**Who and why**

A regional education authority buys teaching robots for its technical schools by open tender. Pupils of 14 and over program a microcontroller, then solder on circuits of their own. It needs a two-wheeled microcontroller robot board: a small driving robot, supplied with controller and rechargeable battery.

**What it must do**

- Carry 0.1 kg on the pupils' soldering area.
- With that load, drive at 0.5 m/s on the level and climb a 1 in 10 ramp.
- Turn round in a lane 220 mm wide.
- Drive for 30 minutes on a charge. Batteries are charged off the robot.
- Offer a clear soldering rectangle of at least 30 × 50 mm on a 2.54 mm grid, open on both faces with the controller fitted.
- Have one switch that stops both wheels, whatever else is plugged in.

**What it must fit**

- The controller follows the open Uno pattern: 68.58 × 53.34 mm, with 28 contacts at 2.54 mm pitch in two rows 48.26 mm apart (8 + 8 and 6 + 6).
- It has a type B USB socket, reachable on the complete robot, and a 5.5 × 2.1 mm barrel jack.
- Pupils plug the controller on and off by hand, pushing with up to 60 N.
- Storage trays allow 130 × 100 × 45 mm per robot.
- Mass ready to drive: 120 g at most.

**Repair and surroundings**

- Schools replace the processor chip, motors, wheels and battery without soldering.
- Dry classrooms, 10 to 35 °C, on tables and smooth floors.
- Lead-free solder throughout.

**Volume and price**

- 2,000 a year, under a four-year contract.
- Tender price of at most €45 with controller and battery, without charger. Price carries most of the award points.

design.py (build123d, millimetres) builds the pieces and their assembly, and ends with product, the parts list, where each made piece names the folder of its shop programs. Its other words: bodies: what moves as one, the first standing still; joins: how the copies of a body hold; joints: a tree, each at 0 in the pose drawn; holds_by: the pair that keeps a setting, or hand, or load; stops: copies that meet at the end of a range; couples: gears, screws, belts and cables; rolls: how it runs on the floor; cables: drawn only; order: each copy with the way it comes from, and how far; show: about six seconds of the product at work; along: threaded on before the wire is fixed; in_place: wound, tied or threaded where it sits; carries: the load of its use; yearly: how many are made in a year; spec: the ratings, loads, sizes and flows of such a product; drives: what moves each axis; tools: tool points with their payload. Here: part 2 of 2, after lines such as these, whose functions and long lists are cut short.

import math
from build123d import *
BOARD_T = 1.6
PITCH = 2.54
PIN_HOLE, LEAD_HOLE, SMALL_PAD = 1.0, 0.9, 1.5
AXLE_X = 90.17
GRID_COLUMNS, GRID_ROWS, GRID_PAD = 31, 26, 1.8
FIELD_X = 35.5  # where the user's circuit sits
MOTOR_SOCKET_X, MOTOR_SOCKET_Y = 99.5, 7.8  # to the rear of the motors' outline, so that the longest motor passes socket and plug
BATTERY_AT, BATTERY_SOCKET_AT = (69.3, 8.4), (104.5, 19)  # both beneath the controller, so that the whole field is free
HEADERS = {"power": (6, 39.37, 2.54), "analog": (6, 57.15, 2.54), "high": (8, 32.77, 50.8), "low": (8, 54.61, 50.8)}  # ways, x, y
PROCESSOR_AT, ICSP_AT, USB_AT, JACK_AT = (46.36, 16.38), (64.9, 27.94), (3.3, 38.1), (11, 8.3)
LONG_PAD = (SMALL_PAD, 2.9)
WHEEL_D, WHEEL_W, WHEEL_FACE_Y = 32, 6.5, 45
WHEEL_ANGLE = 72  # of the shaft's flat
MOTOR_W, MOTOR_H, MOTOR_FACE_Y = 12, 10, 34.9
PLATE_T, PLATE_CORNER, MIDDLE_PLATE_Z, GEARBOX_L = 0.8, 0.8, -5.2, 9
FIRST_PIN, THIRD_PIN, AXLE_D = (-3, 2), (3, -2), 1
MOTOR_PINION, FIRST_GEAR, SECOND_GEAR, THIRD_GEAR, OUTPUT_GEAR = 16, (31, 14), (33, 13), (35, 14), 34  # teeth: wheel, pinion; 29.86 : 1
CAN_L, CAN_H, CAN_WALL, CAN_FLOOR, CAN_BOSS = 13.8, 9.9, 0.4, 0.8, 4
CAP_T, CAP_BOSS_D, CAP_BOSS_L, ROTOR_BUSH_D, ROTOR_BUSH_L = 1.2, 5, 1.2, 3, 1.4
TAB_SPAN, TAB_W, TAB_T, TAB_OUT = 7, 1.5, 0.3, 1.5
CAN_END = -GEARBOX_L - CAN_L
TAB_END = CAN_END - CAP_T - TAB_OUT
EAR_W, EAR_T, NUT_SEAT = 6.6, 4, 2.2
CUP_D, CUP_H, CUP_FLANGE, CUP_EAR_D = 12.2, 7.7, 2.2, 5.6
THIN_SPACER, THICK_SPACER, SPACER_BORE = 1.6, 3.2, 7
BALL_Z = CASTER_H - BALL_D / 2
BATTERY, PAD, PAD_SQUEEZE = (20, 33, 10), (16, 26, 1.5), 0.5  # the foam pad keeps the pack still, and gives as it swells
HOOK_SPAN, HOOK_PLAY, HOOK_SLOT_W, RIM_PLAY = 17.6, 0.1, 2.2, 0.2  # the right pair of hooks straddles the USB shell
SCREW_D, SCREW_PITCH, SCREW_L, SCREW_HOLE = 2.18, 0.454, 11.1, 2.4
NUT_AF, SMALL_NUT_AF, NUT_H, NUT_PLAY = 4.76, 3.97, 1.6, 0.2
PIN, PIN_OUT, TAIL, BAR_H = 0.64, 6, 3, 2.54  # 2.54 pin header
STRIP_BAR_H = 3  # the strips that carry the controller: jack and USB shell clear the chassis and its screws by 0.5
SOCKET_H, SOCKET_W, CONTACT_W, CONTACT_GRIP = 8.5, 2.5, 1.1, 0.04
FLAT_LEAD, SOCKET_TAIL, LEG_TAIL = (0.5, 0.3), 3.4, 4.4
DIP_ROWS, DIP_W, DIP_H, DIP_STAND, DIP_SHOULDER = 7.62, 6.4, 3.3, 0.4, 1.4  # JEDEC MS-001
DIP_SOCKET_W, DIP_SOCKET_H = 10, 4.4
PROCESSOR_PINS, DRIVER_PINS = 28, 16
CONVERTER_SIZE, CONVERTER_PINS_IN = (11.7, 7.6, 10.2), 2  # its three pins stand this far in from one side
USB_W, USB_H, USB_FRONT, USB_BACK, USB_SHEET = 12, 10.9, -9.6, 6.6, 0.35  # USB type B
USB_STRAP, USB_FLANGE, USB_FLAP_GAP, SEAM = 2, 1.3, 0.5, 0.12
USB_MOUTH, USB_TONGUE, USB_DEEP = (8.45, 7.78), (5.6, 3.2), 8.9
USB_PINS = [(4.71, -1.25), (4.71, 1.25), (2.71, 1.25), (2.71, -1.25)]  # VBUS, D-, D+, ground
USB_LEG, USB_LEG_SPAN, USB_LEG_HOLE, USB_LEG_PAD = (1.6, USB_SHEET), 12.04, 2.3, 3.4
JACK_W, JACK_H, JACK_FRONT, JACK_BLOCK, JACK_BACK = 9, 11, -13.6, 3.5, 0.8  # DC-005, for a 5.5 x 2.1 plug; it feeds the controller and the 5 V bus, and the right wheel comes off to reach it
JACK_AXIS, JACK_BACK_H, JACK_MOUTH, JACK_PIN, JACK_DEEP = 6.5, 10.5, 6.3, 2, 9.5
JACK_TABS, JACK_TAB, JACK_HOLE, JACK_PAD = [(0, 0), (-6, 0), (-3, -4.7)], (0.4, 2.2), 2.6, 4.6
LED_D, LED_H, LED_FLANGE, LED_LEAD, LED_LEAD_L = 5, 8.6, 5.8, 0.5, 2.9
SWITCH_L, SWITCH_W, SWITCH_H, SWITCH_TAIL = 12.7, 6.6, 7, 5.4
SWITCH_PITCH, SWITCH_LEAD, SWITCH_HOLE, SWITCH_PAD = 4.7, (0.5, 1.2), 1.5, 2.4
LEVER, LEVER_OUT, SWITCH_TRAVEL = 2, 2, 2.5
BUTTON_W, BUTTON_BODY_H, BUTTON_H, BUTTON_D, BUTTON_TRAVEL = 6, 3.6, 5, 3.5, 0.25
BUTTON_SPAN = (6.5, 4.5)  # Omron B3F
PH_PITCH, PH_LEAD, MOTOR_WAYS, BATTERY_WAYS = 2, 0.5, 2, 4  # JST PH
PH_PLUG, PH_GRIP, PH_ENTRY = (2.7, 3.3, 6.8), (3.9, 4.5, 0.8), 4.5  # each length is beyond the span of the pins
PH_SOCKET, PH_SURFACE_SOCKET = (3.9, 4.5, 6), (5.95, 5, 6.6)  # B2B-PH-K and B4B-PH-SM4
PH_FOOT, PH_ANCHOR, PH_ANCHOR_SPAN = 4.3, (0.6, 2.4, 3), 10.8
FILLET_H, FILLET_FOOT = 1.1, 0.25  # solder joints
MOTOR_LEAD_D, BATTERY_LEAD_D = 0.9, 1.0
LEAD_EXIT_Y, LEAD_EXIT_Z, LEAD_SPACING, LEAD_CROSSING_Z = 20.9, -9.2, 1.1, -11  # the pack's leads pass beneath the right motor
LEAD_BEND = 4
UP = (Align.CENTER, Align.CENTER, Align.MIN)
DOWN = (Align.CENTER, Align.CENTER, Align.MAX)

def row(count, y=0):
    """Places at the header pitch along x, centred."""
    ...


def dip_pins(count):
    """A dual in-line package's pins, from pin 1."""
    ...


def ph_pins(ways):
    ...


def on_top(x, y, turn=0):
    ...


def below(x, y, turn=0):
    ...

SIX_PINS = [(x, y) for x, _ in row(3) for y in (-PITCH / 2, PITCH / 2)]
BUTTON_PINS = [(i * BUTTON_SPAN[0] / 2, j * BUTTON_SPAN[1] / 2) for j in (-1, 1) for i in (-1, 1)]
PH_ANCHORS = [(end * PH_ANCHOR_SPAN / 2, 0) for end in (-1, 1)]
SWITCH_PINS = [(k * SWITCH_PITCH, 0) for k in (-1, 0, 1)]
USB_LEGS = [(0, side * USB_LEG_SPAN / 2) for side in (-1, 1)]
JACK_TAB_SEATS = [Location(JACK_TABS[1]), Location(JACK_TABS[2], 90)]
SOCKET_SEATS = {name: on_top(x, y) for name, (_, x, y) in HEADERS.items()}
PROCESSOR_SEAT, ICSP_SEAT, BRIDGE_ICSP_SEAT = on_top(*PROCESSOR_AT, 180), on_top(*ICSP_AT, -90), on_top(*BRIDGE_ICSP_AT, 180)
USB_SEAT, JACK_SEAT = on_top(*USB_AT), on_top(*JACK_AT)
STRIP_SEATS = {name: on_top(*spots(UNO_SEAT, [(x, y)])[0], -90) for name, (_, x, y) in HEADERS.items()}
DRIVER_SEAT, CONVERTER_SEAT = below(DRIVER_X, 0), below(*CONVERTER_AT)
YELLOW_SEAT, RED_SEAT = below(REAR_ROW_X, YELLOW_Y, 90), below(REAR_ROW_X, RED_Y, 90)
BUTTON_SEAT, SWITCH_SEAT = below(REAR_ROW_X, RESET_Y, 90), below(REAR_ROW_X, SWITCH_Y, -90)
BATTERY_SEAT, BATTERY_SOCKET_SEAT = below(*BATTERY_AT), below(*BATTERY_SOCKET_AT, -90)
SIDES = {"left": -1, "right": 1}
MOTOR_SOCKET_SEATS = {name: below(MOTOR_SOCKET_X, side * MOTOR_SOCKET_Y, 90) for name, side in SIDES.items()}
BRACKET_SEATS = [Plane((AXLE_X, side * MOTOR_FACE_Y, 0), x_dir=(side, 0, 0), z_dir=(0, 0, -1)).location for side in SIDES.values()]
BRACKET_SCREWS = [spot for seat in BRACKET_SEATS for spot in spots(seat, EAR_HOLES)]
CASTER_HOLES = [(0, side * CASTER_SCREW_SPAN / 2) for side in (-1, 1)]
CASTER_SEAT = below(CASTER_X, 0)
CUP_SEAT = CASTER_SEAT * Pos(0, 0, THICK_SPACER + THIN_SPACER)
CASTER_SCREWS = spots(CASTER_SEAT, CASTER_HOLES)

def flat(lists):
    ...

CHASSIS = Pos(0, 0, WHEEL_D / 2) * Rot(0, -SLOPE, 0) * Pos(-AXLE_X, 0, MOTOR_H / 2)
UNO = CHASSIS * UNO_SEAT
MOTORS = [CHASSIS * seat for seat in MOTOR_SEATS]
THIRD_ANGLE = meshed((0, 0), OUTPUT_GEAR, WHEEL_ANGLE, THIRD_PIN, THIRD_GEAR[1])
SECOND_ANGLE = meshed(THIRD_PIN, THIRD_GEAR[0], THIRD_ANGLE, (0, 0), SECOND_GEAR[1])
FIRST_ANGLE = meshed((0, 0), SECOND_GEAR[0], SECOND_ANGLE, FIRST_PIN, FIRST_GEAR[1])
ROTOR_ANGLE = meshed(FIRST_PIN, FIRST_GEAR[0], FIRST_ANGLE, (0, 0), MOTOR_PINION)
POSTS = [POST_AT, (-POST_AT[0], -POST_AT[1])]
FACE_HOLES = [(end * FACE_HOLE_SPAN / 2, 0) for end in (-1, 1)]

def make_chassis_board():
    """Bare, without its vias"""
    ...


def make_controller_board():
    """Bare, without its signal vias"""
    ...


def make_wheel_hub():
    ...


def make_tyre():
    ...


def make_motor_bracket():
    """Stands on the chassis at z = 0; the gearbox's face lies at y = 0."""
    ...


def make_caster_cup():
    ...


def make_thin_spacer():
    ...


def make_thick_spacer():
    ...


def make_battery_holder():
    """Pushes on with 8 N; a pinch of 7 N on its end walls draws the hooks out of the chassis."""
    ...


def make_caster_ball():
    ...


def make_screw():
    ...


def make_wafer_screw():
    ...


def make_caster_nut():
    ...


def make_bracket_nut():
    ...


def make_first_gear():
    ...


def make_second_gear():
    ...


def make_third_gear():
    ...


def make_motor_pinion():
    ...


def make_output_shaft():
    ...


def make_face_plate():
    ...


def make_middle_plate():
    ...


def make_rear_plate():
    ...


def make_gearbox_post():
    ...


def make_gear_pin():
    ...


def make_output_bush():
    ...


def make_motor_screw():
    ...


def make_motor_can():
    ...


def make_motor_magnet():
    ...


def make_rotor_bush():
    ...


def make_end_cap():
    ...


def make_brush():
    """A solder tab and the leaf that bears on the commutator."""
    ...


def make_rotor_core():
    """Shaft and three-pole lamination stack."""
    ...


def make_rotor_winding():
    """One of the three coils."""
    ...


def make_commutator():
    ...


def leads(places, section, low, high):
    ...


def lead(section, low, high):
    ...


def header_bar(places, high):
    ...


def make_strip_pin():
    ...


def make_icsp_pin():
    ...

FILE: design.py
def socket_strip(ways):
    with BuildPart() as strip:
        Box(ways * PITCH + 0.4, SOCKET_W, SOCKET_H, align=UP)
        add(leads(row(ways), (CONTACT_W, CONTACT_W), 0, SOCKET_H - 1), mode=Mode.SUBTRACT)
        add(leads(row(ways), (PIN + 0.2, PIN + 0.2), 0, SOCKET_H), mode=Mode.SUBTRACT)
        with BuildSketch(Plane.XY.offset(SOCKET_H)):  # leads the pins in
            with Locations(*row(ways)):
                Rectangle(PIN + 1, PIN + 1)
        extrude(amount=-0.5, taper=45, mode=Mode.SUBTRACT)
    return strip.part


def contact(height, takes, deep):
    """Grips a lead of the section that it takes, and has a tail for the board."""
    with BuildPart() as metal:
        add(lead((CONTACT_W, CONTACT_W), 0, height))
        add(lead([size - CONTACT_GRIP for size in takes], height - deep, height), mode=Mode.SUBTRACT)
        add(lead(FLAT_LEAD, -SOCKET_TAIL, 0))
    return metal.part


def make_socket_contact():
    return contact(SOCKET_H - 1, (PIN, PIN), PIN_OUT - 0.5)


def make_chip_socket_contact():
    return contact(DIP_SOCKET_H, FLAT_LEAD, TAIL + 0.3)


def make_long_strip_bar():
    return header_bar(row(8), STRIP_BAR_H)


def make_short_strip_bar():
    return header_bar(row(6), STRIP_BAR_H)


def make_icsp_bar():
    return header_bar(SIX_PINS, BAR_H)


def make_long_socket():
    return socket_strip(8)


def make_short_socket():
    return socket_strip(6)


def dip_body(count):
    length = count / 2 * PITCH - 0.9
    with BuildPart() as body:
        with BuildSketch(Plane.XY.offset(DIP_STAND + DIP_H / 2)):
            Rectangle(length, DIP_W)
        extrude(amount=DIP_H / 2, both=True, taper=5)
        with Locations((-length / 2, 0, DIP_STAND + DIP_H)):  # marks pin 1's end
            Cylinder(0.9, 1.2, mode=Mode.SUBTRACT)
    return body.part


def make_chip_leg():
    """Its shoulder leads into the package toward +y."""
    level, sheet = DIP_STAND + DIP_H / 2, FLAT_LEAD[1]
    with BuildPart() as leg:
        add(lead(FLAT_LEAD, -TAIL, 0))
        add(lead((DIP_SHOULDER, sheet), 0, level))
        with Locations((0, -sheet / 2, level)):
            Box(DIP_SHOULDER, (DIP_ROWS + sheet - DIP_W) / 2, sheet, align=(Align.CENTER, Align.MIN, Align.CENTER))
    return leg.part


def make_processor():
    return dip_body(PROCESSOR_PINS)


def make_driver():
    return dip_body(DRIVER_PINS)


def make_converter():
    with BuildPart() as converter:
        with Locations((0, -CONVERTER_PINS_IN)):
            Box(*CONVERTER_SIZE, align=(Align.CENTER, Align.MIN, Align.MIN))
        add(leads(row(3), FLAT_LEAD, -TAIL, 0))
    return converter.part


def make_chip_socket():
    length = PROCESSOR_PINS / 2 * PITCH
    with BuildPart() as frame:
        Box(length, DIP_SOCKET_W, DIP_SOCKET_H, align=UP)
        with Locations((0, 0, DIP_SOCKET_H - 1.2)):
            Box(length, 4.4, 1.2, align=UP, mode=Mode.SUBTRACT)
        with GridLocations(length / 2 - 1, 0, 2, 1):
            Box(length / 2 - 3, 4.4, DIP_SOCKET_H, align=UP, mode=Mode.SUBTRACT)
        with Locations((-length / 2, 0)):  # marks pin 1's end
            Cylinder(1, DIP_SOCKET_H, align=UP, mode=Mode.SUBTRACT)
        add(leads(dip_pins(PROCESSOR_PINS), (CONTACT_W, CONTACT_W), 0, DIP_SOCKET_H), mode=Mode.SUBTRACT)
    return frame.part


def usb_mouth():
    """The type B opening, on the shell's front; its two bevelled corners lie away from the board."""
    with BuildSketch(Plane.YZ.offset(USB_FRONT)) as mouth:
        with Locations((0, USB_H / 2)):
            Rectangle(*USB_MOUTH)
        chamfer(mouth.vertices().group_by(Axis.Y)[-1], 1.4)
    return mouth.sketch


def make_usb_shell():
    length, middle = USB_BACK - USB_FRONT, (USB_BACK + USB_FRONT) / 2
    with BuildPart() as shell:
        with Locations((middle, 0, USB_H / 2)):
            Box(length, USB_W, USB_H)
            fillet(shell.edges().filter_by(Axis.X), USB_SHEET)
            Box(length - 2 * USB_SHEET, USB_W - 2 * USB_SHEET, USB_H - 2 * USB_SHEET, mode=Mode.SUBTRACT)
        behind = (Align.MIN, Align.CENTER, Align.MIN)
        with Locations((USB_FRONT + USB_STRAP, 0)):  # open toward the board, between the front's strap and the sides' flanges
            Box(length - USB_STRAP - 0.8, USB_W - 2 * USB_FLANGE, USB_SHEET, align=behind, mode=Mode.SUBTRACT)
            Box(USB_FLAP_GAP, USB_W, USB_SHEET, align=behind, mode=Mode.SUBTRACT)
        with Locations(*[(USB_FRONT, side * (USB_W / 2 - USB_SHEET - SEAM / 2)) for side in (-1, 1)]):  # the front is folded down between the sides
            Box(USB_STRAP, SEAM, USB_H - 2 * USB_SHEET, align=behind, mode=Mode.SUBTRACT)
        extrude(usb_mouth(), amount=USB_SHEET, mode=Mode.SUBTRACT)
        add(leads(USB_LEGS, USB_LEG, -LEG_TAIL, 1))
    return shell.part


def make_usb_insulator():
    with BuildPart() as block:
        with Locations(((USB_BACK + USB_FRONT) / 2, 0, USB_H / 2)):
            Box(USB_BACK - USB_FRONT - 2 * USB_SHEET, USB_W - 2 * USB_SHEET, USB_H - 2 * USB_SHEET)
        extrude(usb_mouth(), amount=USB_DEEP, mode=Mode.SUBTRACT)
        with BuildSketch(Plane.YZ.offset(USB_FRONT + USB_DEEP)):
            with Locations((0, USB_H / 2)):
                RectangleRounded(*USB_TONGUE, 0.4)
        extrude(amount=0.6 - USB_DEEP)
        for places, metal in ((USB_PINS[:2], make_usb_outer_contact()), (USB_PINS[2:], make_usb_inner_contact())):
            with Locations(*places):
                add(metal, mode=Mode.SUBTRACT)
    return block.part


def usb_contact(x, side):
    """Rises from the board at x to one face of the tongue, and runs forward along it."""
    wide, sheet = FLAT_LEAD
    level = USB_H / 2 + side * (USB_TONGUE[1] / 2 - 0.1)
    with BuildPart() as metal:
        add(lead((sheet, wide), -SOCKET_TAIL, level))
        with Locations((sheet / 2, 0, level)):
            Box(x - USB_FRONT - 1.5, wide, sheet, align=(Align.MAX, Align.CENTER, Align.CENTER))
    return metal.part


def make_usb_outer_contact():
    return usb_contact(USB_PINS[0][0], 1)


def make_usb_inner_contact():
    return usb_contact(USB_PINS[2][0], -1)


def make_jack_body():
    with BuildPart() as body:
        with BuildSketch(Plane.YZ.offset(JACK_FRONT)) as back:
            Rectangle(JACK_W, JACK_BACK_H, align=(Align.CENTER, Align.MIN))
            fillet(back.vertices().group_by(Axis.Y)[-1], JACK_BACK_H - JACK_AXIS)
        extrude(amount=JACK_BACK - JACK_FRONT)
        with Locations((JACK_FRONT, 0)):
            Box(JACK_BLOCK, JACK_W, JACK_H, align=(Align.MIN, Align.CENTER, Align.MIN))
        with Locations(Location((JACK_FRONT, 0, JACK_AXIS), (0, 90, 0))):
            Cylinder(JACK_MOUTH / 2, JACK_DEEP, align=UP, mode=Mode.SUBTRACT)
        add(make_jack_pin(), mode=Mode.SUBTRACT)
        with Locations(*JACK_TAB_SEATS):
            add(make_jack_tab(), mode=Mode.SUBTRACT)
    return body.part


def jack_tab(high):
    with BuildPart() as tab:
        add(lead(JACK_TAB, -LEG_TAIL, high))
        fillet(tab.edges().filter_by(Axis.X).group_by(Axis.Z)[0], 0.8)
    return tab.part


def make_jack_pin():
    with BuildPart() as metal:
        with Locations(Location((JACK_FRONT + 1, 0, JACK_AXIS), (0, 90, 0))):
            Cylinder(JACK_PIN / 2, -JACK_FRONT - 1, align=UP)
        fillet(metal.edges().sort_by(Axis.X)[0], 0.6)
        add(jack_tab(JACK_AXIS + JACK_PIN / 2 + 0.2))
    return metal.part


def make_jack_tab():
    """The sleeve's contact, and the one at the side."""
    return jack_tab(JACK_AXIS - 2.6)


def make_led():
    with BuildPart() as led:
        Cylinder(LED_FLANGE / 2, 1, align=UP)
        Cylinder(LED_D / 2, LED_H - LED_D / 2, align=UP)
        with Locations((0, 0, LED_H - LED_D / 2)):
            Sphere(LED_D / 2, 0, 90, align=UP)
        add(leads(row(2), (LED_LEAD, LED_LEAD), -LED_LEAD_L, 0))
    return led.part


def make_switch_body():
    with BuildPart() as body:
        Box(SWITCH_L, SWITCH_W, SWITCH_H, align=UP)
        Box(SWITCH_L - 2, SWITCH_W, 0.6, align=UP, mode=Mode.SUBTRACT)  # stands on two feet
        with GridLocations(0, SWITCH_W, 1, 2):  # where the halves of the case meet
            Box(SEAM, 2 * SEAM, SWITCH_H, align=UP, mode=Mode.SUBTRACT)
        with Locations((0, 0, SWITCH_H)):
            Box(LEVER + SWITCH_TRAVEL, LEVER + 0.1, 1, align=DOWN, mode=Mode.SUBTRACT)
        with Locations((0, 0, SWITCH_H - 1)):  # the slider's track
            Box(2 * LEVER + SWITCH_TRAVEL + 1.2, LEVER + 0.7, 2.1, align=DOWN, mode=Mode.SUBTRACT)
        with Locations(*SWITCH_PINS):
            add(make_switch_pin(), mode=Mode.SUBTRACT)
    return body.part


def make_switch_pin():
    return lead(SWITCH_LEAD, -SWITCH_TAIL, SWITCH_H - 3.1)


def make_switch_lever():
    with BuildPart() as lever:
        with Locations((-SWITCH_TRAVEL / 2, 0, SWITCH_H - 1.05)):
            Box(LEVER, LEVER, LEVER_OUT + 1.05, align=UP)
            Box(2 * LEVER + 1, LEVER + 0.6, 2, align=DOWN)
    return lever.part


def make_reset_body():
    with BuildPart() as body:
        Box(BUTTON_W, BUTTON_W, BUTTON_BODY_H, align=UP)
        with Locations((0, 0, BUTTON_BODY_H)):
            with GridLocations(BUTTON_W - 1.5, BUTTON_W - 1.5, 2, 2):  # pegs that rivet the cover on
                Cylinder(0.45, 0.3, align=UP)
            Cylinder(BUTTON_D / 2 + 0.05, 0.4, align=DOWN, mode=Mode.SUBTRACT)
        with Locations((0, 0, BUTTON_BODY_H - 0.4)):
            Cylinder(BUTTON_D / 2 + 0.45, 0.6 + BUTTON_TRAVEL, align=DOWN, mode=Mode.SUBTRACT)
    return body.part


def make_reset_leg():
    """Bends into the body toward +y."""
    wide, sheet = FLAT_LEAD
    with BuildPart() as leg:
        add(lead(FLAT_LEAD, -SOCKET_TAIL, 1.5))
        with Locations((0, 0, 1.5)):
            Box(wide, (BUTTON_SPAN[0] - BUTTON_W) / 2, sheet, align=(Align.CENTER, Align.MIN, Align.MAX))
    return leg.part


def make_reset_button():
    with BuildPart() as button:
        with Locations((0, 0, BUTTON_BODY_H - 0.4)):
            Cylinder(BUTTON_D / 2, BUTTON_H - BUTTON_BODY_H + 0.4, align=UP)
            Cylinder(BUTTON_D / 2 + 0.4, 0.6, align=DOWN)
        chamfer(button.edges().sort_by(Axis.Z)[-1], 0.15)
    return button.part


def ph_size(size, ways):
    return (size[0] + (ways - 1) * PH_PITCH, *size[1:])


def plug_section(ways):
    with BuildSketch() as section:
        Rectangle(*ph_size(PH_PLUG, ways)[:2])
        with Locations((0, PH_PLUG[1] / 2)):  # key
            Rectangle(1.4, PH_SOCKET[1] - PH_PLUG[1])
    return section.sketch


def ph_socket(size, ways, pin):
    with BuildPart() as socket:
        Box(*ph_size(size, ways), align=UP)
        with BuildSketch(Plane.XY.offset(size[2])):
            add(plug_section(ways))
        extrude(amount=-PH_ENTRY, mode=Mode.SUBTRACT)
        with Locations(*ph_pins(ways)):
            add(pin, mode=Mode.SUBTRACT)
    return socket.part


def ph_plug(ways):
    with BuildPart() as plug:
        extrude(plug_section(ways), amount=PH_PLUG[2])
        chamfer(plug.edges().group_by(Axis.Z)[0], 0.3)
        with Locations((0, 0, PH_PLUG[2])):
            Box(*ph_size(PH_GRIP, ways), align=DOWN)
        add(leads(ph_pins(ways), (PH_LEAD - CONTACT_GRIP, PH_LEAD - CONTACT_GRIP), 0, PH_ENTRY - 0.5), mode=Mode.SUBTRACT)
    return plug.part


def make_motor_socket():
    return ph_socket(PH_SOCKET, MOTOR_WAYS, make_motor_socket_pin())


def make_motor_socket_pin():
    return lead((PH_LEAD, PH_LEAD), -TAIL, PH_SOCKET[2] - 1)


def make_motor_plug():
    return ph_plug(MOTOR_WAYS)


def make_battery_socket():
    with BuildPart() as socket:
        add(ph_socket(PH_SURFACE_SOCKET, BATTERY_WAYS, make_battery_socket_pin()))
        with Locations(*PH_ANCHORS):
            add(make_battery_socket_anchor(), mode=Mode.SUBTRACT)
    return socket.part


def make_battery_socket_pin():
    """Its foot lies on the board, toward +y."""
    with BuildPart() as pin:
        add(lead((PH_LEAD, PH_LEAD), 0, PH_SURFACE_SOCKET[2] - 1))
        Box(PH_LEAD, PH_FOOT, PH_LEAD, align=(Align.CENTER, Align.MIN, Align.MIN))
    return pin.part


def make_battery_socket_anchor():
    """Soldered down, it takes the pull of the plug."""
    return lead(PH_ANCHOR[:2], 0, PH_ANCHOR[2])


def make_battery_plug():
    return ph_plug(BATTERY_WAYS)


def make_battery():
    with BuildPart() as pack:
        Box(*BATTERY, align=UP)
        fillet(pack.edges(), 1.5)
    return pack.part


def make_battery_pad():
    with BuildPart() as pad:
        Box(*PAD, align=UP)
    return pad.part


def solder_joint(section, pad, capped=0):
    """The fillet round a lead of this section, on a round or long pad; capped: the lead ends inside it, at this height."""
    wide, long = pad if isinstance(pad, tuple) else (pad, pad)
    high = capped + 0.2 if capped else FILLET_H * max(1, wide / 2.6)
    foot, top = (wide / 2 - 0.2, FILLET_FOOT), (math.hypot(*section) / 2 + 0.06, high)
    with BuildPart() as joint:
        with BuildSketch():
            SlotOverall(long, wide, rotation=90) if long > wide else Circle(wide / 2)
        extrude(amount=FILLET_FOOT, taper=30)
        with BuildSketch(Plane.XZ):
            with BuildLine():
                Polyline(top, (0, high), (0, FILLET_FOOT), foot)
                RadiusArc(foot, top, 2 * high)
            make_face()
        revolve(axis=Axis.Z)
        Box(*section, capped or high, align=UP, mode=Mode.SUBTRACT)
    return joint.part


def make_pin_joint():
    return solder_joint((PIN, PIN), GRID_PAD)


def make_socket_joint():
    return solder_joint(FLAT_LEAD, LONG_PAD)


def make_lead_joint():
    return solder_joint(FLAT_LEAD, GRID_PAD)


def make_switch_joint():
    return solder_joint(SWITCH_LEAD, SWITCH_PAD)


def make_small_joint():
    return solder_joint(FLAT_LEAD, SMALL_PAD)


def make_led_joint():
    return solder_joint((LED_LEAD, LED_LEAD), GRID_PAD, LED_LEAD_L - BOARD_T)


def make_post_joint():
    return solder_joint((PH_LEAD, PH_LEAD), SMALL_PAD)


def make_shell_joint():
    return solder_joint(USB_LEG, USB_LEG_PAD)


def make_jack_joint():
    return solder_joint(JACK_TAB, JACK_PAD)


# ================================================================ assembly
def in_motors(*places):
    """The same places in the left and in the right gearmotor."""
    return [motor * place for motor in MOTORS for place in places or [Location()]]


WHEELS = in_motors(Location((0, 0, WHEEL_FACE_Y - MOTOR_FACE_Y - WHEEL_W / 2), (0, 0, WHEEL_ANGLE)))
ROTOR, HALF_TURN = Rot(0, 0, ROTOR_ANGLE), Rot(0, 0, 180)
LONG, SHORT = ("high", "low"), ("power", "analog")
MOTOR_SOCKETS = [CHASSIS * seat for seat in MOTOR_SOCKET_SEATS.values()]
MOTOR_PLUGS = [socket * Pos(0, 0, PH_SOCKET[2] - PH_ENTRY) for socket in MOTOR_SOCKETS]
BATTERY_PLUG = CHASSIS * BATTERY_SOCKET_SEAT * Pos(0, 0, PH_SURFACE_SOCKET[2] - PH_ENTRY)


def at_leads(seat, places, turn=lambda x, y: 0):
    return [seat * Location((x, y), turn(x, y)) for x, y in places]


def in_rows(board, seats, names):
    return flat(at_leads(board * seats[name], row(HEADERS[name][0])) for name in names)


def dip_leads(seat, count):
    return at_leads(seat, dip_pins(count), lambda x, y: 180 * (y > 0))


LEADS = {  # where each copy enters its board or socket
    "Long strip pin": in_rows(CHASSIS, STRIP_SEATS, LONG),
    "Short strip pin": in_rows(CHASSIS, STRIP_SEATS, SHORT),
    "Driver leg": dip_leads(CHASSIS * DRIVER_SEAT, DRIVER_PINS),
    "Switch pin": at_leads(CHASSIS * SWITCH_SEAT, SWITCH_PINS),
    "Reset leg": at_leads(CHASSIS * BUTTON_SEAT, BUTTON_PINS, lambda x, y: math.copysign(90, x)),
    "Motor socket pin": flat(at_leads(socket, ph_pins(MOTOR_WAYS)) for socket in MOTOR_SOCKETS),
    "Battery socket pin": at_leads(CHASSIS * BATTERY_SOCKET_SEAT, ph_pins(BATTERY_WAYS)),
    "Battery socket anchor": at_leads(CHASSIS * BATTERY_SOCKET_SEAT, PH_ANCHORS),
    "Long socket contact": in_rows(UNO, SOCKET_SEATS, LONG),
    "Short socket contact": in_rows(UNO, SOCKET_SEATS, SHORT),
    "ICSP pin": at_leads(UNO * ICSP_SEAT, SIX_PINS),
    "Chip socket contact": dip_leads(UNO * PROCESSOR_SEAT, PROCESSOR_PINS),
    "Processor leg": dip_leads(UNO * PROCESSOR_SEAT * Pos(0, 0, DIP_SOCKET_H), PROCESSOR_PINS),
    "USB outer contact": at_leads(UNO * USB_SEAT, USB_PINS[:2]),
    "USB inner contact": at_leads(UNO * USB_SEAT, USB_PINS[2:]),
    "Jack pin": [UNO * JACK_SEAT],
    "Jack tab": [UNO * JACK_SEAT * seat for seat in JACK_TAB_SEATS],
}


def copies_of(*pieces):
    return [f"{piece}-{k + 1}" for piece in pieces for k in range(len(LEADS[piece]))]


def soldered(board, *pieces, turn=0):
    """(board, copy, place) for every lead of these pieces."""
    return [(board, copy, place * Rot(0, 0, turn)) for piece in pieces for copy, place in zip(copies_of(piece), LEADS[piece])]


CHASSIS_BOARD, CONTROLLER_BOARD = "Chassis board-1", "Controller board-1"
SOLDERED = {
    "Pin joint": soldered(CHASSIS_BOARD, "Long strip pin", "Short strip pin") + soldered(CONTROLLER_BOARD, "ICSP pin"),
    "Socket joint": soldered(CONTROLLER_BOARD, "Long socket contact", "Short socket contact", "Chip socket contact"),
    "Lead joint": soldered(CHASSIS_BOARD, "Driver leg") + [(CHASSIS_BOARD, "Converter-1", place) for place in at_leads(CHASSIS * CONVERTER_SEAT, row(3))],
    "Switch joint": soldered(CHASSIS_BOARD, "Switch pin"),
    "Small joint": soldered(CHASSIS_BOARD, "Reset leg") + soldered(CONTROLLER_BOARD, "USB outer contact", "USB inner contact", turn=90),
    "LED joint": [(CHASSIS_BOARD, copy, place) for copy, seat in (("Yellow LED-1", YELLOW_SEAT), ("Red LED-1", RED_SEAT)) for place in at_leads(CHASSIS * seat, row(2))],
    "Post joint": soldered(CHASSIS_BOARD, "Motor socket pin"),
    "Shell joint": [(CONTROLLER_BOARD, "USB shell-1", place) for place in at_leads(UNO * USB_SEAT, USB_LEGS)],
    "Jack joint": soldered(CONTROLLER_BOARD, "Jack pin", "Jack tab"),
}
JOINTS = {joint: [place * Location((0, 0, -BOARD_T), (180, 0, 0)) for _, _, place in group] for joint, group in SOLDERED.items()}  # on the far side of the board

if __name__ == "__main__":
    led, screw, pin, socket_contact, leg = make_led(), make_screw(), make_strip_pin(), make_socket_contact(), make_chip_leg()
    assembly = Compound(children=[
        CHASSIS * make_chassis_board(),  # Chassis board-1
        *[CHASSIS * STRIP_SEATS[name] for name in LONG] * make_long_strip_bar(),  # Long strip bar
        *LEADS["Long strip pin"] * pin,  # Long strip pin
        *[CHASSIS * STRIP_SEATS[name] for name in SHORT] * make_short_strip_bar(),  # Short strip bar
        *LEADS["Short strip pin"] * pin,  # Short strip pin
        CHASSIS * DRIVER_SEAT * make_driver(),  # Driver-1
        *LEADS["Driver leg"] * leg,  # Driver leg
        CHASSIS * CONVERTER_SEAT * make_converter(),  # Converter-1
        CHASSIS * YELLOW_SEAT * led,  # Yellow LED-1
        CHASSIS * RED_SEAT * led,  # Red LED-1
        CHASSIS * SWITCH_SEAT * make_switch_body(),  # Switch body-1
        *LEADS["Switch pin"] * make_switch_pin(),  # Switch pin
        CHASSIS * SWITCH_SEAT * make_switch_lever(),  # Switch lever-1
        CHASSIS * BUTTON_SEAT * make_reset_body(),  # Reset body-1
        *LEADS["Reset leg"] * make_reset_leg(),  # Reset leg
        CHASSIS * BUTTON_SEAT * make_reset_button(),  # Reset button-1
        *MOTOR_SOCKETS * make_motor_socket(),  # Motor socket
        *LEADS["Motor socket pin"] * make_motor_socket_pin(),  # Motor socket pin
        *MOTOR_PLUGS * make_motor_plug(),  # Motor plug
        CHASSIS * BATTERY_SOCKET_SEAT * make_battery_socket(),  # Battery socket-1
        *LEADS["Battery socket pin"] * make_battery_socket_pin(),  # Battery socket pin
        *LEADS["Battery socket anchor"] * make_battery_socket_anchor(),  # Battery socket anchor
        BATTERY_PLUG * make_battery_plug(),  # Battery plug-1
        CHASSIS * BATTERY_SEAT * make_battery_pad(),  # Battery pad-1
        CHASSIS * BATTERY_SEAT * Pos(0, 0, PAD[2] - PAD_SQUEEZE) * make_battery(),  # Battery-1
        CHASSIS * BATTERY_SEAT * Pos(0, 0, RIM_PLAY) * make_battery_holder(),  # Battery holder-1
        UNO * make_controller_board(),  # Controller board-1
        *[UNO * SOCKET_SEATS[name] for name in LONG] * make_long_socket(),  # Long socket
        *LEADS["Long socket contact"] * socket_contact,  # Long socket contact
        *[UNO * SOCKET_SEATS[name] for name in SHORT] * make_short_socket(),  # Short socket
        *LEADS["Short socket contact"] * socket_contact,  # Short socket contact
        UNO * ICSP_SEAT * make_icsp_bar(),  # ICSP bar-1
        *LEADS["ICSP pin"] * make_icsp_pin(),  # ICSP pin
        UNO * PROCESSOR_SEAT * make_chip_socket(),  # Chip socket-1
        *LEADS["Chip socket contact"] * make_chip_socket_contact(),  # Chip socket contact
        UNO * PROCESSOR_SEAT * Pos(0, 0, DIP_SOCKET_H) * make_processor(),  # Processor-1
        *LEADS["Processor leg"] * leg,  # Processor leg
        UNO * USB_SEAT * make_usb_shell(),  # USB shell-1
        UNO * USB_SEAT * make_usb_insulator(),  # USB insulator-1
        *LEADS["USB outer contact"] * make_usb_outer_contact(),  # USB outer contact
        *LEADS["USB inner contact"] * make_usb_inner_contact(),  # USB inner contact
        UNO * JACK_SEAT * make_jack_body(),  # Jack body-1
        UNO * JACK_SEAT * make_jack_pin(),  # Jack pin-1
        *LEADS["Jack tab"] * make_jack_tab(),  # Jack tab
        *JOINTS["Pin joint"] * make_pin_joint(),  # Pin joint
        *JOINTS["Socket joint"] * make_socket_joint(),  # Socket joint
        *JOINTS["Lead joint"] * make_lead_joint(),  # Lead joint
        *JOINTS["Switch joint"] * make_switch_joint(),  # Switch joint
        *JOINTS["Small joint"] * make_small_joint(),  # Small joint
        *JOINTS["LED joint"] * make_led_joint(),  # LED joint
        *JOINTS["Post joint"] * make_post_joint(),  # Post joint
        *JOINTS["Shell joint"] * make_shell_joint(),  # Shell joint
        *JOINTS["Jack joint"] * make_jack_joint(),  # Jack joint
        *in_motors() * make_face_plate(),  # Face plate
        *in_motors() * make_middle_plate(),  # Middle plate
        *in_motors() * make_rear_plate(),  # Rear plate
        *in_motors(*map(Location, POSTS)) * make_gearbox_post(),  # Gearbox post
        *in_motors(Location(FIRST_PIN), Location(THIRD_PIN)) * make_gear_pin(),  # Gear pin
        *in_motors() * make_output_bush(),  # Output bush
        *in_motors(Rot(0, 0, WHEEL_ANGLE)) * make_output_shaft(),  # Output shaft
        *in_motors(Location(THIRD_PIN, THIRD_ANGLE)) * make_third_gear(),  # Third gear
        *in_motors(Rot(0, 0, SECOND_ANGLE)) * make_second_gear(),  # Second gear
        *in_motors(Location(FIRST_PIN, FIRST_ANGLE)) * make_first_gear(),  # First gear

        *in_motors(ROTOR) * make_motor_pinion(),  # Motor pinion
        *in_motors(ROTOR) * make_rotor_core(),  # Rotor core
        *in_motors(*[ROTOR * Rot(0, 0, 120 * pole) for pole in range(3)]) * make_rotor_winding(),  # Rotor winding
        *in_motors(ROTOR) * make_commutator(),  # Commutator
        *in_motors() * make_motor_can(),  # Motor can
        *in_motors(Location(), HALF_TURN) * make_motor_magnet(),  # Motor magnet
        *in_motors(Pos(0, 0, ROTOR_BUSH_L - CAN_FLOOR - GEARBOX_L), Pos(0, 0, CAN_END)) * make_rotor_bush(),  # Rotor bush
        *in_motors() * make_end_cap(),  # End cap
        *in_motors(Location(), HALF_TURN) * make_brush(),  # Brush
        *in_motors(*[Pos(x, y, PLATE_T - GEARBOX_L) for x, y in FACE_HOLES]) * make_motor_screw(),  # Motor screw
        *[CHASSIS * seat for seat in BRACKET_SEATS] * make_motor_bracket(),  # Motor bracket
        *[CHASSIS * below(x, y) * Pos(0, 0, NUT_SEAT) for x, y in BRACKET_SCREWS] * make_bracket_nut(),  # Bracket nut
        *[CHASSIS * on_top(x, y) * screw for x, y in BRACKET_SCREWS[:-1]],  # Screw
        CHASSIS * on_top(*BRACKET_SCREWS[-1]) * make_wafer_screw(),  # Wafer screw-1
        *WHEELS * make_wheel_hub(),  # Wheel hub
        *WHEELS * make_tyre(),  # Tyre
        CHASSIS * CASTER_SEAT * make_thick_spacer(),  # Thick spacer-1
        CHASSIS * CASTER_SEAT * Pos(0, 0, THICK_SPACER) * make_thin_spacer(),  # Thin spacer-1
        CHASSIS * CUP_SEAT * make_caster_cup(),  # Caster cup-1
        CHASSIS * CUP_SEAT * Pos(0, 0, BALL_Z) * make_caster_ball(),  # Caster ball-1
        *[CHASSIS * CUP_SEAT * Pos(x, y, CUP_FLANGE) * screw for x, y in CASTER_HOLES],  # Screw
        *[CHASSIS * on_top(x, y) for x, y in CASTER_SCREWS] * make_caster_nut(),  # Caster nut
    ])


# ================================================================ product
def point(place, *at):
    return [round(v, 3) for v in (place * Pos(*at)).position]


def way(place, *along):
    return [round(v, 6) for v in ((place * Pos(*along)).position - place.position).normalized()]


def bought(name, material, finish, grams, **more):
    return {"bought": name, "material": material, "finish": finish, "grams": grams, **more}


def put(copies, direction, travel=25):
    return {"put": copies, "from": direction, "travel": travel}


ABOVE, BENEATH, REARWARD, ACROSS = way(CHASSIS, 0, 0, 1), way(CHASSIS, 0, 0, -1), way(CHASSIS, 1, 0, 0), [0, 1, 0]
GEARMOTOR = "micro metal gearmotor N20, 6 V, 0.36 A stall, 440 rpm, with 30:1 spur gearbox"
GEARMOTOR_PARTS = {  # copies in one motor, material, finish, grams
    "Face plate": (1, "brass", "brass", 0.67), "Middle plate": (1, "brass", "brass", 0.6), "Rear plate": (1, "brass", "brass", 0.65),
    "Gearbox post": (2, "brass", "brass", 0.31), "Gear pin": (2, "hardened steel", "steel", 0.06), "Output bush": (1, "sintered bronze", "bronze", 0.05),
    "Output shaft": (1, "hardened steel", "steel", 0.78), "Third gear": (1, "hardened steel", "steel", 0.2), "Second gear": (1, "hardened steel", "steel", 0.16),
    "First gear": (1, "hardened steel", "steel", 0.21), "Motor pinion": (1, "brass", "brass", 0.05), "Rotor core": (1, "electrical steel", "steel", 1.3),
    "Rotor winding": (3, "enamelled copper", "copper", 0.2), "Commutator": (1, "copper", "copper", 0.05), "Motor can": (1, "steel", "nickel", 2.03),
    "Motor magnet": (2, "ferrite", "dark grey plastic", 0.42), "Rotor bush": (2, "sintered bronze", "bronze", 0.06), "End cap": (1, "PA6-GF30", "black plastic", 0.25),
    "Brush": (2, "phosphor bronze", "tin", 0.02), "Motor screw": (2, "steel", "zinc steel", 0.03),
}
LONG_STRIP, SHORT_STRIP = (f"pin header {ways}, 2.54 mm pitch, straight, {STRIP_BAR_H} mm insulator, 3 A" for ways in ("1x8", "1x6"))
ICSP = "pin header 2x3, 2.54 mm pitch, straight, 3 A"
LONG_SOCKET, SHORT_SOCKET = (f"pin header, female {ways}, 2.54 mm pitch, 8.5 mm high, 3 A" for ways in ("1x8", "1x6"))
DRIVER, PROCESSOR, CHIP_SOCKET = "SN754410NE bridge driver, DIP-16, 1 A a channel", "ATmega328P-PU microcontroller, DIP-28", "IC socket DIP-28, 7.62 mm rows"
USB, JACK = "USB socket type B, angled, for boards", "DC barrel socket DC-005, 5.5 x 2.1, for boards, 24 V 2.5 A"
MOTOR_SOCKET, BATTERY_SOCKET = "JST PH socket, 2 way, upright, 2 A", "JST PH socket, 4 way, upright, surface mount, 2 A"
SWITCH, RESET = "slide switch SPDT, 12.7 x 6.6, 4.7 mm pitch, 2.5 mm travel, with detent, 12 V 3 A", "momentary push button B3F, 6 mm square, sprung dome, 1.5 N, 24 V 50 mA"
NUT_THREAD = [{"male": False, "d": SCREW_D, "pitch": SCREW_PITCH, "from": [0, 0, 0], "to": [0, 0, NUT_H]}]
SCREW_THREAD = [{"male": True, "d": SCREW_D, "pitch": SCREW_PITCH, "from": [0, 0, 0], "to": [0, 0, -SCREW_L]}]
MOTOR_FIXINGS = {"left": ["Screw-1", "Screw-2"], "right": ["Screw-3", "Wafer screw-1"]}
RATED_NM, STALL_NM, FREE_RPM = 0.007, 0.028, 440  # the low-power winding


def motor_copies(piece, n):
    count = GEARMOTOR_PARTS[piece][0]
    return [f"{piece}-{(n - 1) * count + k + 1}" for k in range(count)]


bodies, joints, couples, drives, drive_steps, wheel_steps, cables = {"chassis": ["Chassis board-1"]}, [], [], [], [], [], []
for n, (side, motor) in enumerate(zip(SIDES, MOTORS), 1):
    wheel, outward = f"{side} wheel", way(motor, 0, 0, 1)
    bodies[wheel] = [f"Output shaft-{n}", f"Wheel hub-{n}", f"Tyre-{n}"]
    joints.append({"name": wheel, "type": "hinge", "on": "chassis", "moves": wheel, "at": point(motor, 0, 0, 0), "axis": ACROSS})
    drives.append({"joint": wheel, "by": [f"Motor can-{n}", f"Rotor core-{n}"], "rated": RATED_NM, "peak": STALL_NM, "speed": FREE_RPM * 6, "brake": False})
    ahead, ahead_copy = wheel, f"Output shaft-{n}"
    for name, pieces, at, ratio in [
        ("third gear", ["Third gear"], THIRD_PIN, OUTPUT_GEAR / THIRD_GEAR[1]),
        ("second gear", ["Second gear"], (0, 0), THIRD_GEAR[0] / SECOND_GEAR[1]),
        ("first gear", ["First gear"], FIRST_PIN, SECOND_GEAR[0] / FIRST_GEAR[1]),
        ("rotor", ["Motor pinion", "Rotor core", "Rotor winding", "Commutator"], (0, 0), FIRST_GEAR[0] / MOTOR_PINION),
    ]:
        body = f"{side} {name}"
        bodies[body] = flat(motor_copies(piece, n) for piece in pieces)
        joints.append({"name": body, "type": "hinge", "on": "chassis", "moves": body, "at": point(motor, *at, -GEARBOX_L / 2), "axis": ACROSS})
        couples.append({"follows": body, "drive": ahead, "ratio": -ratio, "between": [bodies[body][0], ahead_copy]})
        ahead, ahead_copy = body, bodies[body][0]
    drive_steps += [
        {"group": f"{side} drive", "steps": [
            {"put": [f"Motor bracket-{n}"]},
            put([f"Bracket nut-{2 * n - 1}", f"Bracket nut-{2 * n}"], BENEATH, 15),
            put(flat(motor_copies(piece, n) for piece in GEARMOTOR_PARTS), ABOVE, 15)]},
        put([f"@{side} drive"], BENEATH),
        put(MOTOR_FIXINGS[side], ABOVE),
        put([f"Motor plug-{n}"], BENEATH, 10),
    ]
    wheel_steps += [{"group": wheel, "steps": [{"put": [f"Wheel hub-{n}"]}, put([f"Tyre-{n}"], outward, 12)]}, put([f"@{wheel}"], outward, 15)]
    # the front tab's lead arches to the plug's outer way; the rear tab's loops over the driver to the inner way
    out, tab_y, bend = SIDES[side], MOTOR_FACE_Y + TAB_END, 3.5 * MOTOR_LEAD_D
    top = PH_ENTRY - PH_SOCKET[2] - PH_PLUG[2]
    for end, colour in zip((-out, out), ("red", "black")):
        x, way_y = AXLE_X + end * TAB_SPAN / 2, MOTOR_SOCKET_Y - end * PH_PITCH / 2
        turn_x, turn_y = (x, tab_y - bend) if end < 0 else (MOTOR_SOCKET_X - 2 * bend, tab_y - 2 * bend)
        cables.append({"d": MOTOR_LEAD_D, "finish": f"{colour} plastic", "through": [
            ["chassis", point(CHASSIS, x, out * tab_y, -MOTOR_H / 2), [0, -out, 0]],
            ["chassis", point(CHASSIS, turn_x, out * turn_y, top - bend / 2 * (end > 0)), BENEATH],
            ["chassis", point(CHASSIS, (turn_x + MOTOR_SOCKET_X) / 2, out * (turn_y + way_y) / 2, top - 5), way(CHASSIS, MOTOR_SOCKET_X - turn_x, out * (way_y - turn_y), 0)],
            ["chassis", point(CHASSIS, MOTOR_SOCKET_X, out * way_y, top), ABOVE]]})

for (x, _), colour in zip(ph_pins(BATTERY_WAYS), ("black", "yellow", "blue", "red")):  # minus, thermistor, centre tap, plus
    y = LEAD_EXIT_Y + x / PH_PITCH * LEAD_SPACING
    cables.append({"d": BATTERY_LEAD_D, "finish": f"{colour} plastic", "through": [
        ["chassis", point(CHASSIS, BATTERY_AT[0] + BATTERY[0] / 2, y, LEAD_EXIT_Z), REARWARD],
        ["chassis", point(CHASSIS, AXLE_X - TAB_SPAN / 2, y, LEAD_CROSSING_Z), REARWARD],
        ["chassis", point(BATTERY_PLUG, x, -LEAD_BEND, PH_PLUG[2] + LEAD_BEND), REARWARD],
        ["chassis", point(BATTERY_PLUG, x, 0, PH_PLUG[2]), ABOVE]]})

solder_joins, poured = [], {CHASSIS_BOARD: [], CONTROLLER_BOARD: []}
for joint, group in SOLDERED.items():
    for k, (board, copy, _) in enumerate(group, 1):
        solder_joins += [[f"{joint}-{k}", board, "solder"], [copy, f"{joint}-{k}", "solder"]]
        poured[board].append(f"{joint}-{k}")

STRIPS = [(length, n, range((n - 1) * ways + 1, n * ways + 1)) for length, ways in (("Long", 8), ("Short", 6)) for n in (1, 2)]  # with their pins' numbers
PIN_STRIPS = [[f"{length} strip bar-{n}", *[f"{length} strip pin-{k}" for k in pins]] for length, n, pins in STRIPS]
SOCKET_STRIPS = [[f"{length} socket-{n}", *[f"{length} socket contact-{k}" for k in pins]] for length, n, pins in STRIPS]
ICSP_STRIP = ["ICSP bar-1", *copies_of("ICSP pin")]
MOTOR_SOCKET_PINS = {n: copies_of("Motor socket pin")[(n - 1) * MOTOR_WAYS:n * MOTOR_WAYS] for n in (1, 2)}
BATTERY_SOCKET_METAL = copies_of("Battery socket pin", "Battery socket anchor")
SOLDER_GRAMS = {"Pin joint": 0.007, "Socket joint": 0.009, "Lead joint": 0.007, "Switch joint": 0.015, "Small joint": 0.005, "LED joint": 0.009, "Post joint": 0.005, "Shell joint": 0.04, "Jack joint": 0.11}

product = {
    "name": "Two-wheeled robot board with Uno controller",
    "yearly": 2000,
    "pieces": {
        "Chassis board": {"folder": "chassis_board", "material": "FR4", "finish": "#c4271b plastic"},
        "Controller board": {"folder": "controller_board", "material": "FR4", "finish": "#1c6ba3 plastic"},
        "Wheel hub": {"folder": "wheel_hub", "material": "ABS", "finish": "white plastic"},
        "Tyre": {"folder": "tyre", "material": "silicone", "finish": "black rubber"},
        "Motor bracket": {"folder": "motor_bracket", "material": "ABS", "finish": "black plastic"},
        "Caster cup": {"folder": "caster_cup", "material": "acetal (POM)", "finish": "black plastic"},
        "Thin spacer": {"folder": "thin_spacer", "material": "ABS", "finish": "black plastic"},
        "Thick spacer": {"folder": "thick_spacer", "material": "ABS", "finish": "black plastic"},
        "Battery holder": {"folder": "battery_holder", "material": "ABS", "finish": "black plastic"},
        "Caster ball": {"bought": "BALL 9.5", "finish": "chrome"},
        "Screw": bought("pan head screw 2-56 x 7/16, cross recess", "steel", "nickel", 0.42, threads=SCREW_THREAD),
        "Wafer screw": bought("wafer head screw 2-56 x 7/16, head 4.2 x 0.5, cross recess", "steel", "nickel", 0.34, threads=SCREW_THREAD),
        "Caster nut": bought("hexagon nut 2-56", "steel", "zinc steel", 0.2, threads=NUT_THREAD),
        "Bracket nut": bought("hexagon nut 2-56, small pattern", "steel", "zinc steel", 0.12, threads=NUT_THREAD),
        **{piece: bought(GEARMOTOR, *details) for piece, (_, *details) in GEARMOTOR_PARTS.items()},
        "Long strip bar": bought(LONG_STRIP, "PBT-GF30", "black plastic", 0.19),
        "Long strip pin": bought(LONG_STRIP, "brass", "tin", 0.04),
        "Short strip bar": bought(SHORT_STRIP, "PBT-GF30", "black plastic", 0.14),
        "Short strip pin": bought(SHORT_STRIP, "brass", "tin", 0.04),
        "ICSP bar": bought(ICSP, "PBT-GF30", "black plastic", 0.12),
        "ICSP pin": bought(ICSP, "brass", "gold", 0.04),
        "Long socket": bought(LONG_SOCKET, "PBT-GF30", "black plastic", 0.48),
        "Long socket contact": bought(LONG_SOCKET, "phosphor bronze", "tin", 0.028),
        "Short socket": bought(SHORT_SOCKET, "PBT-GF30", "black plastic", 0.36),
        "Short socket contact": bought(SHORT_SOCKET, "phosphor bronze", "tin", 0.028),
        "Driver": bought(DRIVER, "epoxy", "black plastic", 0.8),
        "Driver leg": bought(DRIVER, "copper", "tin", 0.012),
        "Converter": bought("step-down converter 5 V 0.5 A, 6.5 to 32 V in, three pins at 2.54 mm, 11.7 x 7.6 x 10.2", "epoxy", "black plastic", 1.9),
        "Processor": bought(PROCESSOR, "epoxy", "#26282c plastic", 1.7),
        "Processor leg": bought(PROCESSOR, "copper", "tin", 0.012),
        "Chip socket": bought(CHIP_SOCKET, "PBT-GF30", "black plastic", 1.0),
        "Chip socket contact": bought(CHIP_SOCKET, "phosphor bronze", "tin", 0.016),
        "USB shell": bought(USB, "steel", "nickel", 2.1),
        "USB insulator": bought(USB, "PBT-GF30", "white plastic", 1.3),
        "USB outer contact": bought(USB, "phosphor bronze", "tin", 0.03),
        "USB inner contact": bought(USB, "phosphor bronze", "tin", 0.025),
        "Jack body": bought(JACK, "PBT-GF30", "black plastic", 0.9),
        "Jack pin": bought(JACK, "brass", "tin", 0.39),
        "Jack tab": bought(JACK, "brass", "tin", 0.055),
        "Yellow LED": bought("LED 5 mm, yellow, diffused, 2.1 V 20 mA", "epoxy", "#e6d84a plastic", 0.3),
        "Red LED": bought("LED 5 mm, red, diffused, 2 V 20 mA", "epoxy", "#d8382c plastic", 0.3),
        "Switch body": bought(SWITCH, "PA6", "black plastic", 1.0),
        "Switch pin": bought(SWITCH, "brass", "tin", 0.05),
        "Switch lever": bought(SWITCH, "acetal (POM)", "black plastic", 0.05),
        "Reset body": bought(RESET, "PA6", "black plastic", 0.2),
        "Reset leg": bought(RESET, "brass", "tin", 0.007),
        "Reset button": bought(RESET, "PA6", "black plastic", 0.03),
        "Motor socket": bought(MOTOR_SOCKET, "PA6", "white plastic", 0.1),
        "Motor socket pin": bought(MOTOR_SOCKET, "brass", "tin", 0.017),
        "Motor plug": bought("JST PH plug, 2 way, keyed, 2 A, with crimped leads", "PA6", "white plastic", 0.15),
        "Battery socket": bought(BATTERY_SOCKET, "PA6", "white plastic", 0.28),
        "Battery socket pin": bought(BATTERY_SOCKET, "brass", "tin", 0.02),
        "Battery socket anchor": bought(BATTERY_SOCKET, "brass", "tin", 0.035),
        "Battery plug": bought("JST PH plug, 4 way, keyed, 2 A", "PA6", "white plastic", 0.28),
        "Battery": bought("lithium polymer battery 2S 502030, 7.4 V, 250 mAh, 2 A, with protection board, thermistor and centre tap, four leads", "lithium polymer pouch", "aluminium", 14),
        "Battery pad": bought("self-adhesive soft foam pad 26 x 16 x 1.5, open-cell polyurethane, 5 kPa at 40%", "foam", "black rubber", 0.05),
        **{joint: bought(f"solder wire SAC305, {grams} g a joint", "tin", "tin", grams) for joint, grams in SOLDER_GRAMS.items()},
    },
    "bodies": {**bodies, "caster ball": ["Caster ball-1"], "switch lever": ["Switch lever-1"], "reset button": ["Reset button-1"]},
    "joins": [
        *solder_joins,
        *[[bar, pin, "press"] for bar, *pins in PIN_STRIPS + [ICSP_STRIP] for pin in pins],
        # sprung contacts grip these pins, and let go when controller, processor or plug is pulled by hand
        *[[*pair, "press"] for pair in zip(copies_of("Long socket contact", "Short socket contact", "Chip socket contact"), copies_of("Long strip pin", "Short strip pin", "Processor leg"))],
        *[["Battery plug-1", pin, "press"] for pin in copies_of("Battery socket pin")],
        *[[f"Motor plug-{n}", pin, "press"] for n, pins in MOTOR_SOCKET_PINS.items() for pin in pins],
        *[[metal, CHASSIS_BOARD, "solder"] for metal in BATTERY_SOCKET_METAL],
        ["Battery pad-1", CHASSIS_BOARD, "glue"], ["Battery holder-1", CHASSIS_BOARD, "snap"],  # the pack lies between them, and lifts out for charging
        *[[f"Bracket nut-{k + 1}", f"Motor bracket-{k // 2 + 1}", "press"] for k in range(len(BRACKET_SCREWS))],
        *[[f"Middle plate-{n}", f"Motor bracket-{n}", "press"] for n in (1, 2)],
        *[[f"Wheel hub-{n}", f"Output shaft-{n}", "press"] for n in (1, 2)],  # home to the end of the flat, where the right wheel clears the jack by 1.9
        *[[f"Tyre-{n}", f"Wheel hub-{n}", "press"] for n in (1, 2)],  # stretched over the bead
    ],
    "joints": [
        *joints,
        # the ball snaps past the cup's four fingers, and then turns freely with 0.2 of play
        {"name": "caster", "type": "ball", "on": "chassis", "moves": "caster ball", "at": point(CHASSIS * CUP_SEAT, 0, 0, BALL_Z), "axis": ACROSS},
        {"name": "power switch", "type": "slide", "on": "chassis", "moves": "switch lever", "at": point(CHASSIS * SWITCH_SEAT, 0, 0, SWITCH_H), "axis": way(CHASSIS * SWITCH_SEAT, 1, 0, 0),
         "range": [0, SWITCH_TRAVEL], "holds_by": ["Switch lever-1", "Switch body-1"]},
        {"name": "reset", "type": "slide", "on": "chassis", "moves": "reset button", "at": point(CHASSIS * BUTTON_SEAT, 0, 0, BUTTON_H), "axis": ABOVE,
         "range": [0, BUTTON_TRAVEL], "holds_by": ["Reset button-1", "Reset body-1"]},  # it keeps no setting: a dome inside springs it back
    ],
    "stops": [
        *[{"joint": "power switch", "at": at, "between": ["Switch lever-1", "Switch body-1"]} for at in (0, SWITCH_TRAVEL)],
        *[{"joint": "reset", "at": at, "between": ["Reset button-1", "Reset body-1"]} for at in (0, BUTTON_TRAVEL)],
    ],
    "couples": couples,
    "drives": drives,
    "rolls": {"along": [-1, 0, 0], "wheels": [["left wheel", "Tyre-1"], ["right wheel", "Tyre-2"], ["caster.turn", "Caster ball-1"]]},
    "tools": [{"on": "Chassis board-1", "at": point(CHASSIS, FIELD_X, 0, BOARD_T), "payload_kg": 0.1}],
    # Rails:  VBAT 7.4 V, 1.3 A at most: pack, whose protection board is the fuse > red and black lead > keyed 4-way plug > slide switch > VMOT
    #         VMOT 7.4 V, 0.72 A at stall: the driver's motor supply (1 A a channel); it has no other source, so the switch always cuts both drives
    #         VIN 7 V, 0.55 A at most: VMOT > Schottky diode > step-down converter, and > pin strips > the controller's regulator. An adapter in the jack feeds VIN alone: the diode keeps it from pack and motors
    #         5 V, 0.15 A: from that regulator, for the controller, the driver's logic and both LEDs
    #         5 V bus, 0.5 A: VIN > step-down converter > servo pads and the field's bus
    # Left motor, 0.36 A at stall: D5 and D3 > driver outputs 3Y and 4Y > keyed 2-way plug > red and black lead
    # Right motor, 0.36 A at stall: D9 and D6 > driver outputs 1Y and 2Y > keyed 2-way plug > red and black lead
    # Reset button: copper to the controller's RESET pin, whose own button faces the chassis. There are no brakes, encoders or sensors.
    # The pack is charged off the robot, on a 2S balance charger; its blue lead (centre tap) and yellow lead (thermistor) serve that charger.
    "cables": cables,
    "order": [
        {"put": ["Chassis board-1"]},
        put(["Driver-1", *copies_of("Driver leg")], BENEATH),
        *[put(strip, ABOVE) for strip in PIN_STRIPS],
        put(["Yellow LED-1", "Red LED-1"], BENEATH),
        put(["Switch body-1", "Switch lever-1", *copies_of("Switch pin")], BENEATH),
        put(["Reset body-1", "Reset button-1", *copies_of("Reset leg")], BENEATH),
        *[put([f"Motor socket-{n}", *pins], BENEATH) for n, pins in MOTOR_SOCKET_PINS.items()],
        put(["Battery socket-1", *BATTERY_SOCKET_METAL], BENEATH),
        put(["Converter-1"], BENEATH),
        {"put": poured[CHASSIS_BOARD], "in_place": "poured"},  # soldered with an iron, from both sides
        *drive_steps,
        *[put([part], BENEATH) for part in ("Thick spacer-1", "Thin spacer-1", "Caster cup-1")],
        put(["Screw-4", "Screw-5"], BENEATH),
        put(["Caster nut-1", "Caster nut-2"], ABOVE),
        put(["Caster ball-1"], BENEATH),
        {"group": "controller", "steps": [
            {"put": ["Controller board-1"]},
            *[put(strip, BENEATH) for strip in SOCKET_STRIPS + [ICSP_STRIP]],
            put(["Chip socket-1", *copies_of("Chip socket contact")], BENEATH),
            put(["USB shell-1", "USB insulator-1", *copies_of("USB outer contact", "USB inner contact")], BENEATH),
            put(["Jack body-1", *copies_of("Jack pin", "Jack tab")], BENEATH),
            {"put": poured[CONTROLLER_BOARD], "in_place": "poured"},  # wave soldered
            put(["Processor-1", *copies_of("Processor leg")], BENEATH)]},  # then spring pins on both ICSP fields load the two chips' firmware, and the board is tried over USB
        put(["@controller"], ABOVE),  # before the wheels: the chassis lies on its brackets and caster, so the push passes no shaft
        put(["Battery pad-1"], BENEATH),
        {"group": "pack", "steps": [{"put": ["Battery holder-1"]}, put(["Battery-1"], ABOVE)]},
        put(["@pack"], BENEATH),
        put(["Battery plug-1"], BENEATH, 10),
        *wheel_steps,
    ],
    "show": [
        {"move": {"power switch": SWITCH_TRAVEL}, "seconds": 0.5},
        {"light": True, "seconds": 0.4},
        {"move": {"reset": BUTTON_TRAVEL}, "seconds": 0.2},
        {"move": {"reset": 0}, "seconds": 0.2},
        {"move": {"roll": 140}, "seconds": 1.6},
        {"move": {"roll": -60}, "seconds": 1.9},
        {"move": {"roll": 0}, "seconds": 0.9},
        {"move": {"power switch": 0}, "seconds": 0.4},
    ],
    "carries": [{"on": ["Chassis board-1"], "newtons": 1}],
    "spec": {
        "grams": 105,  # an estimate: 91 for the robot, summed from its parts, and 14 for the battery
        "volts": 7.4, "watts": 9,
        "loads": [{"on": CONTROLLER_BOARD, "newtons": 60, "way": BENEATH, "at": point(UNO, *PROCESSOR_AT, 0)}],  # a hand pushes it onto its 28 pins, against the bench, or the fingers or loose bar under both brackets
    },
}
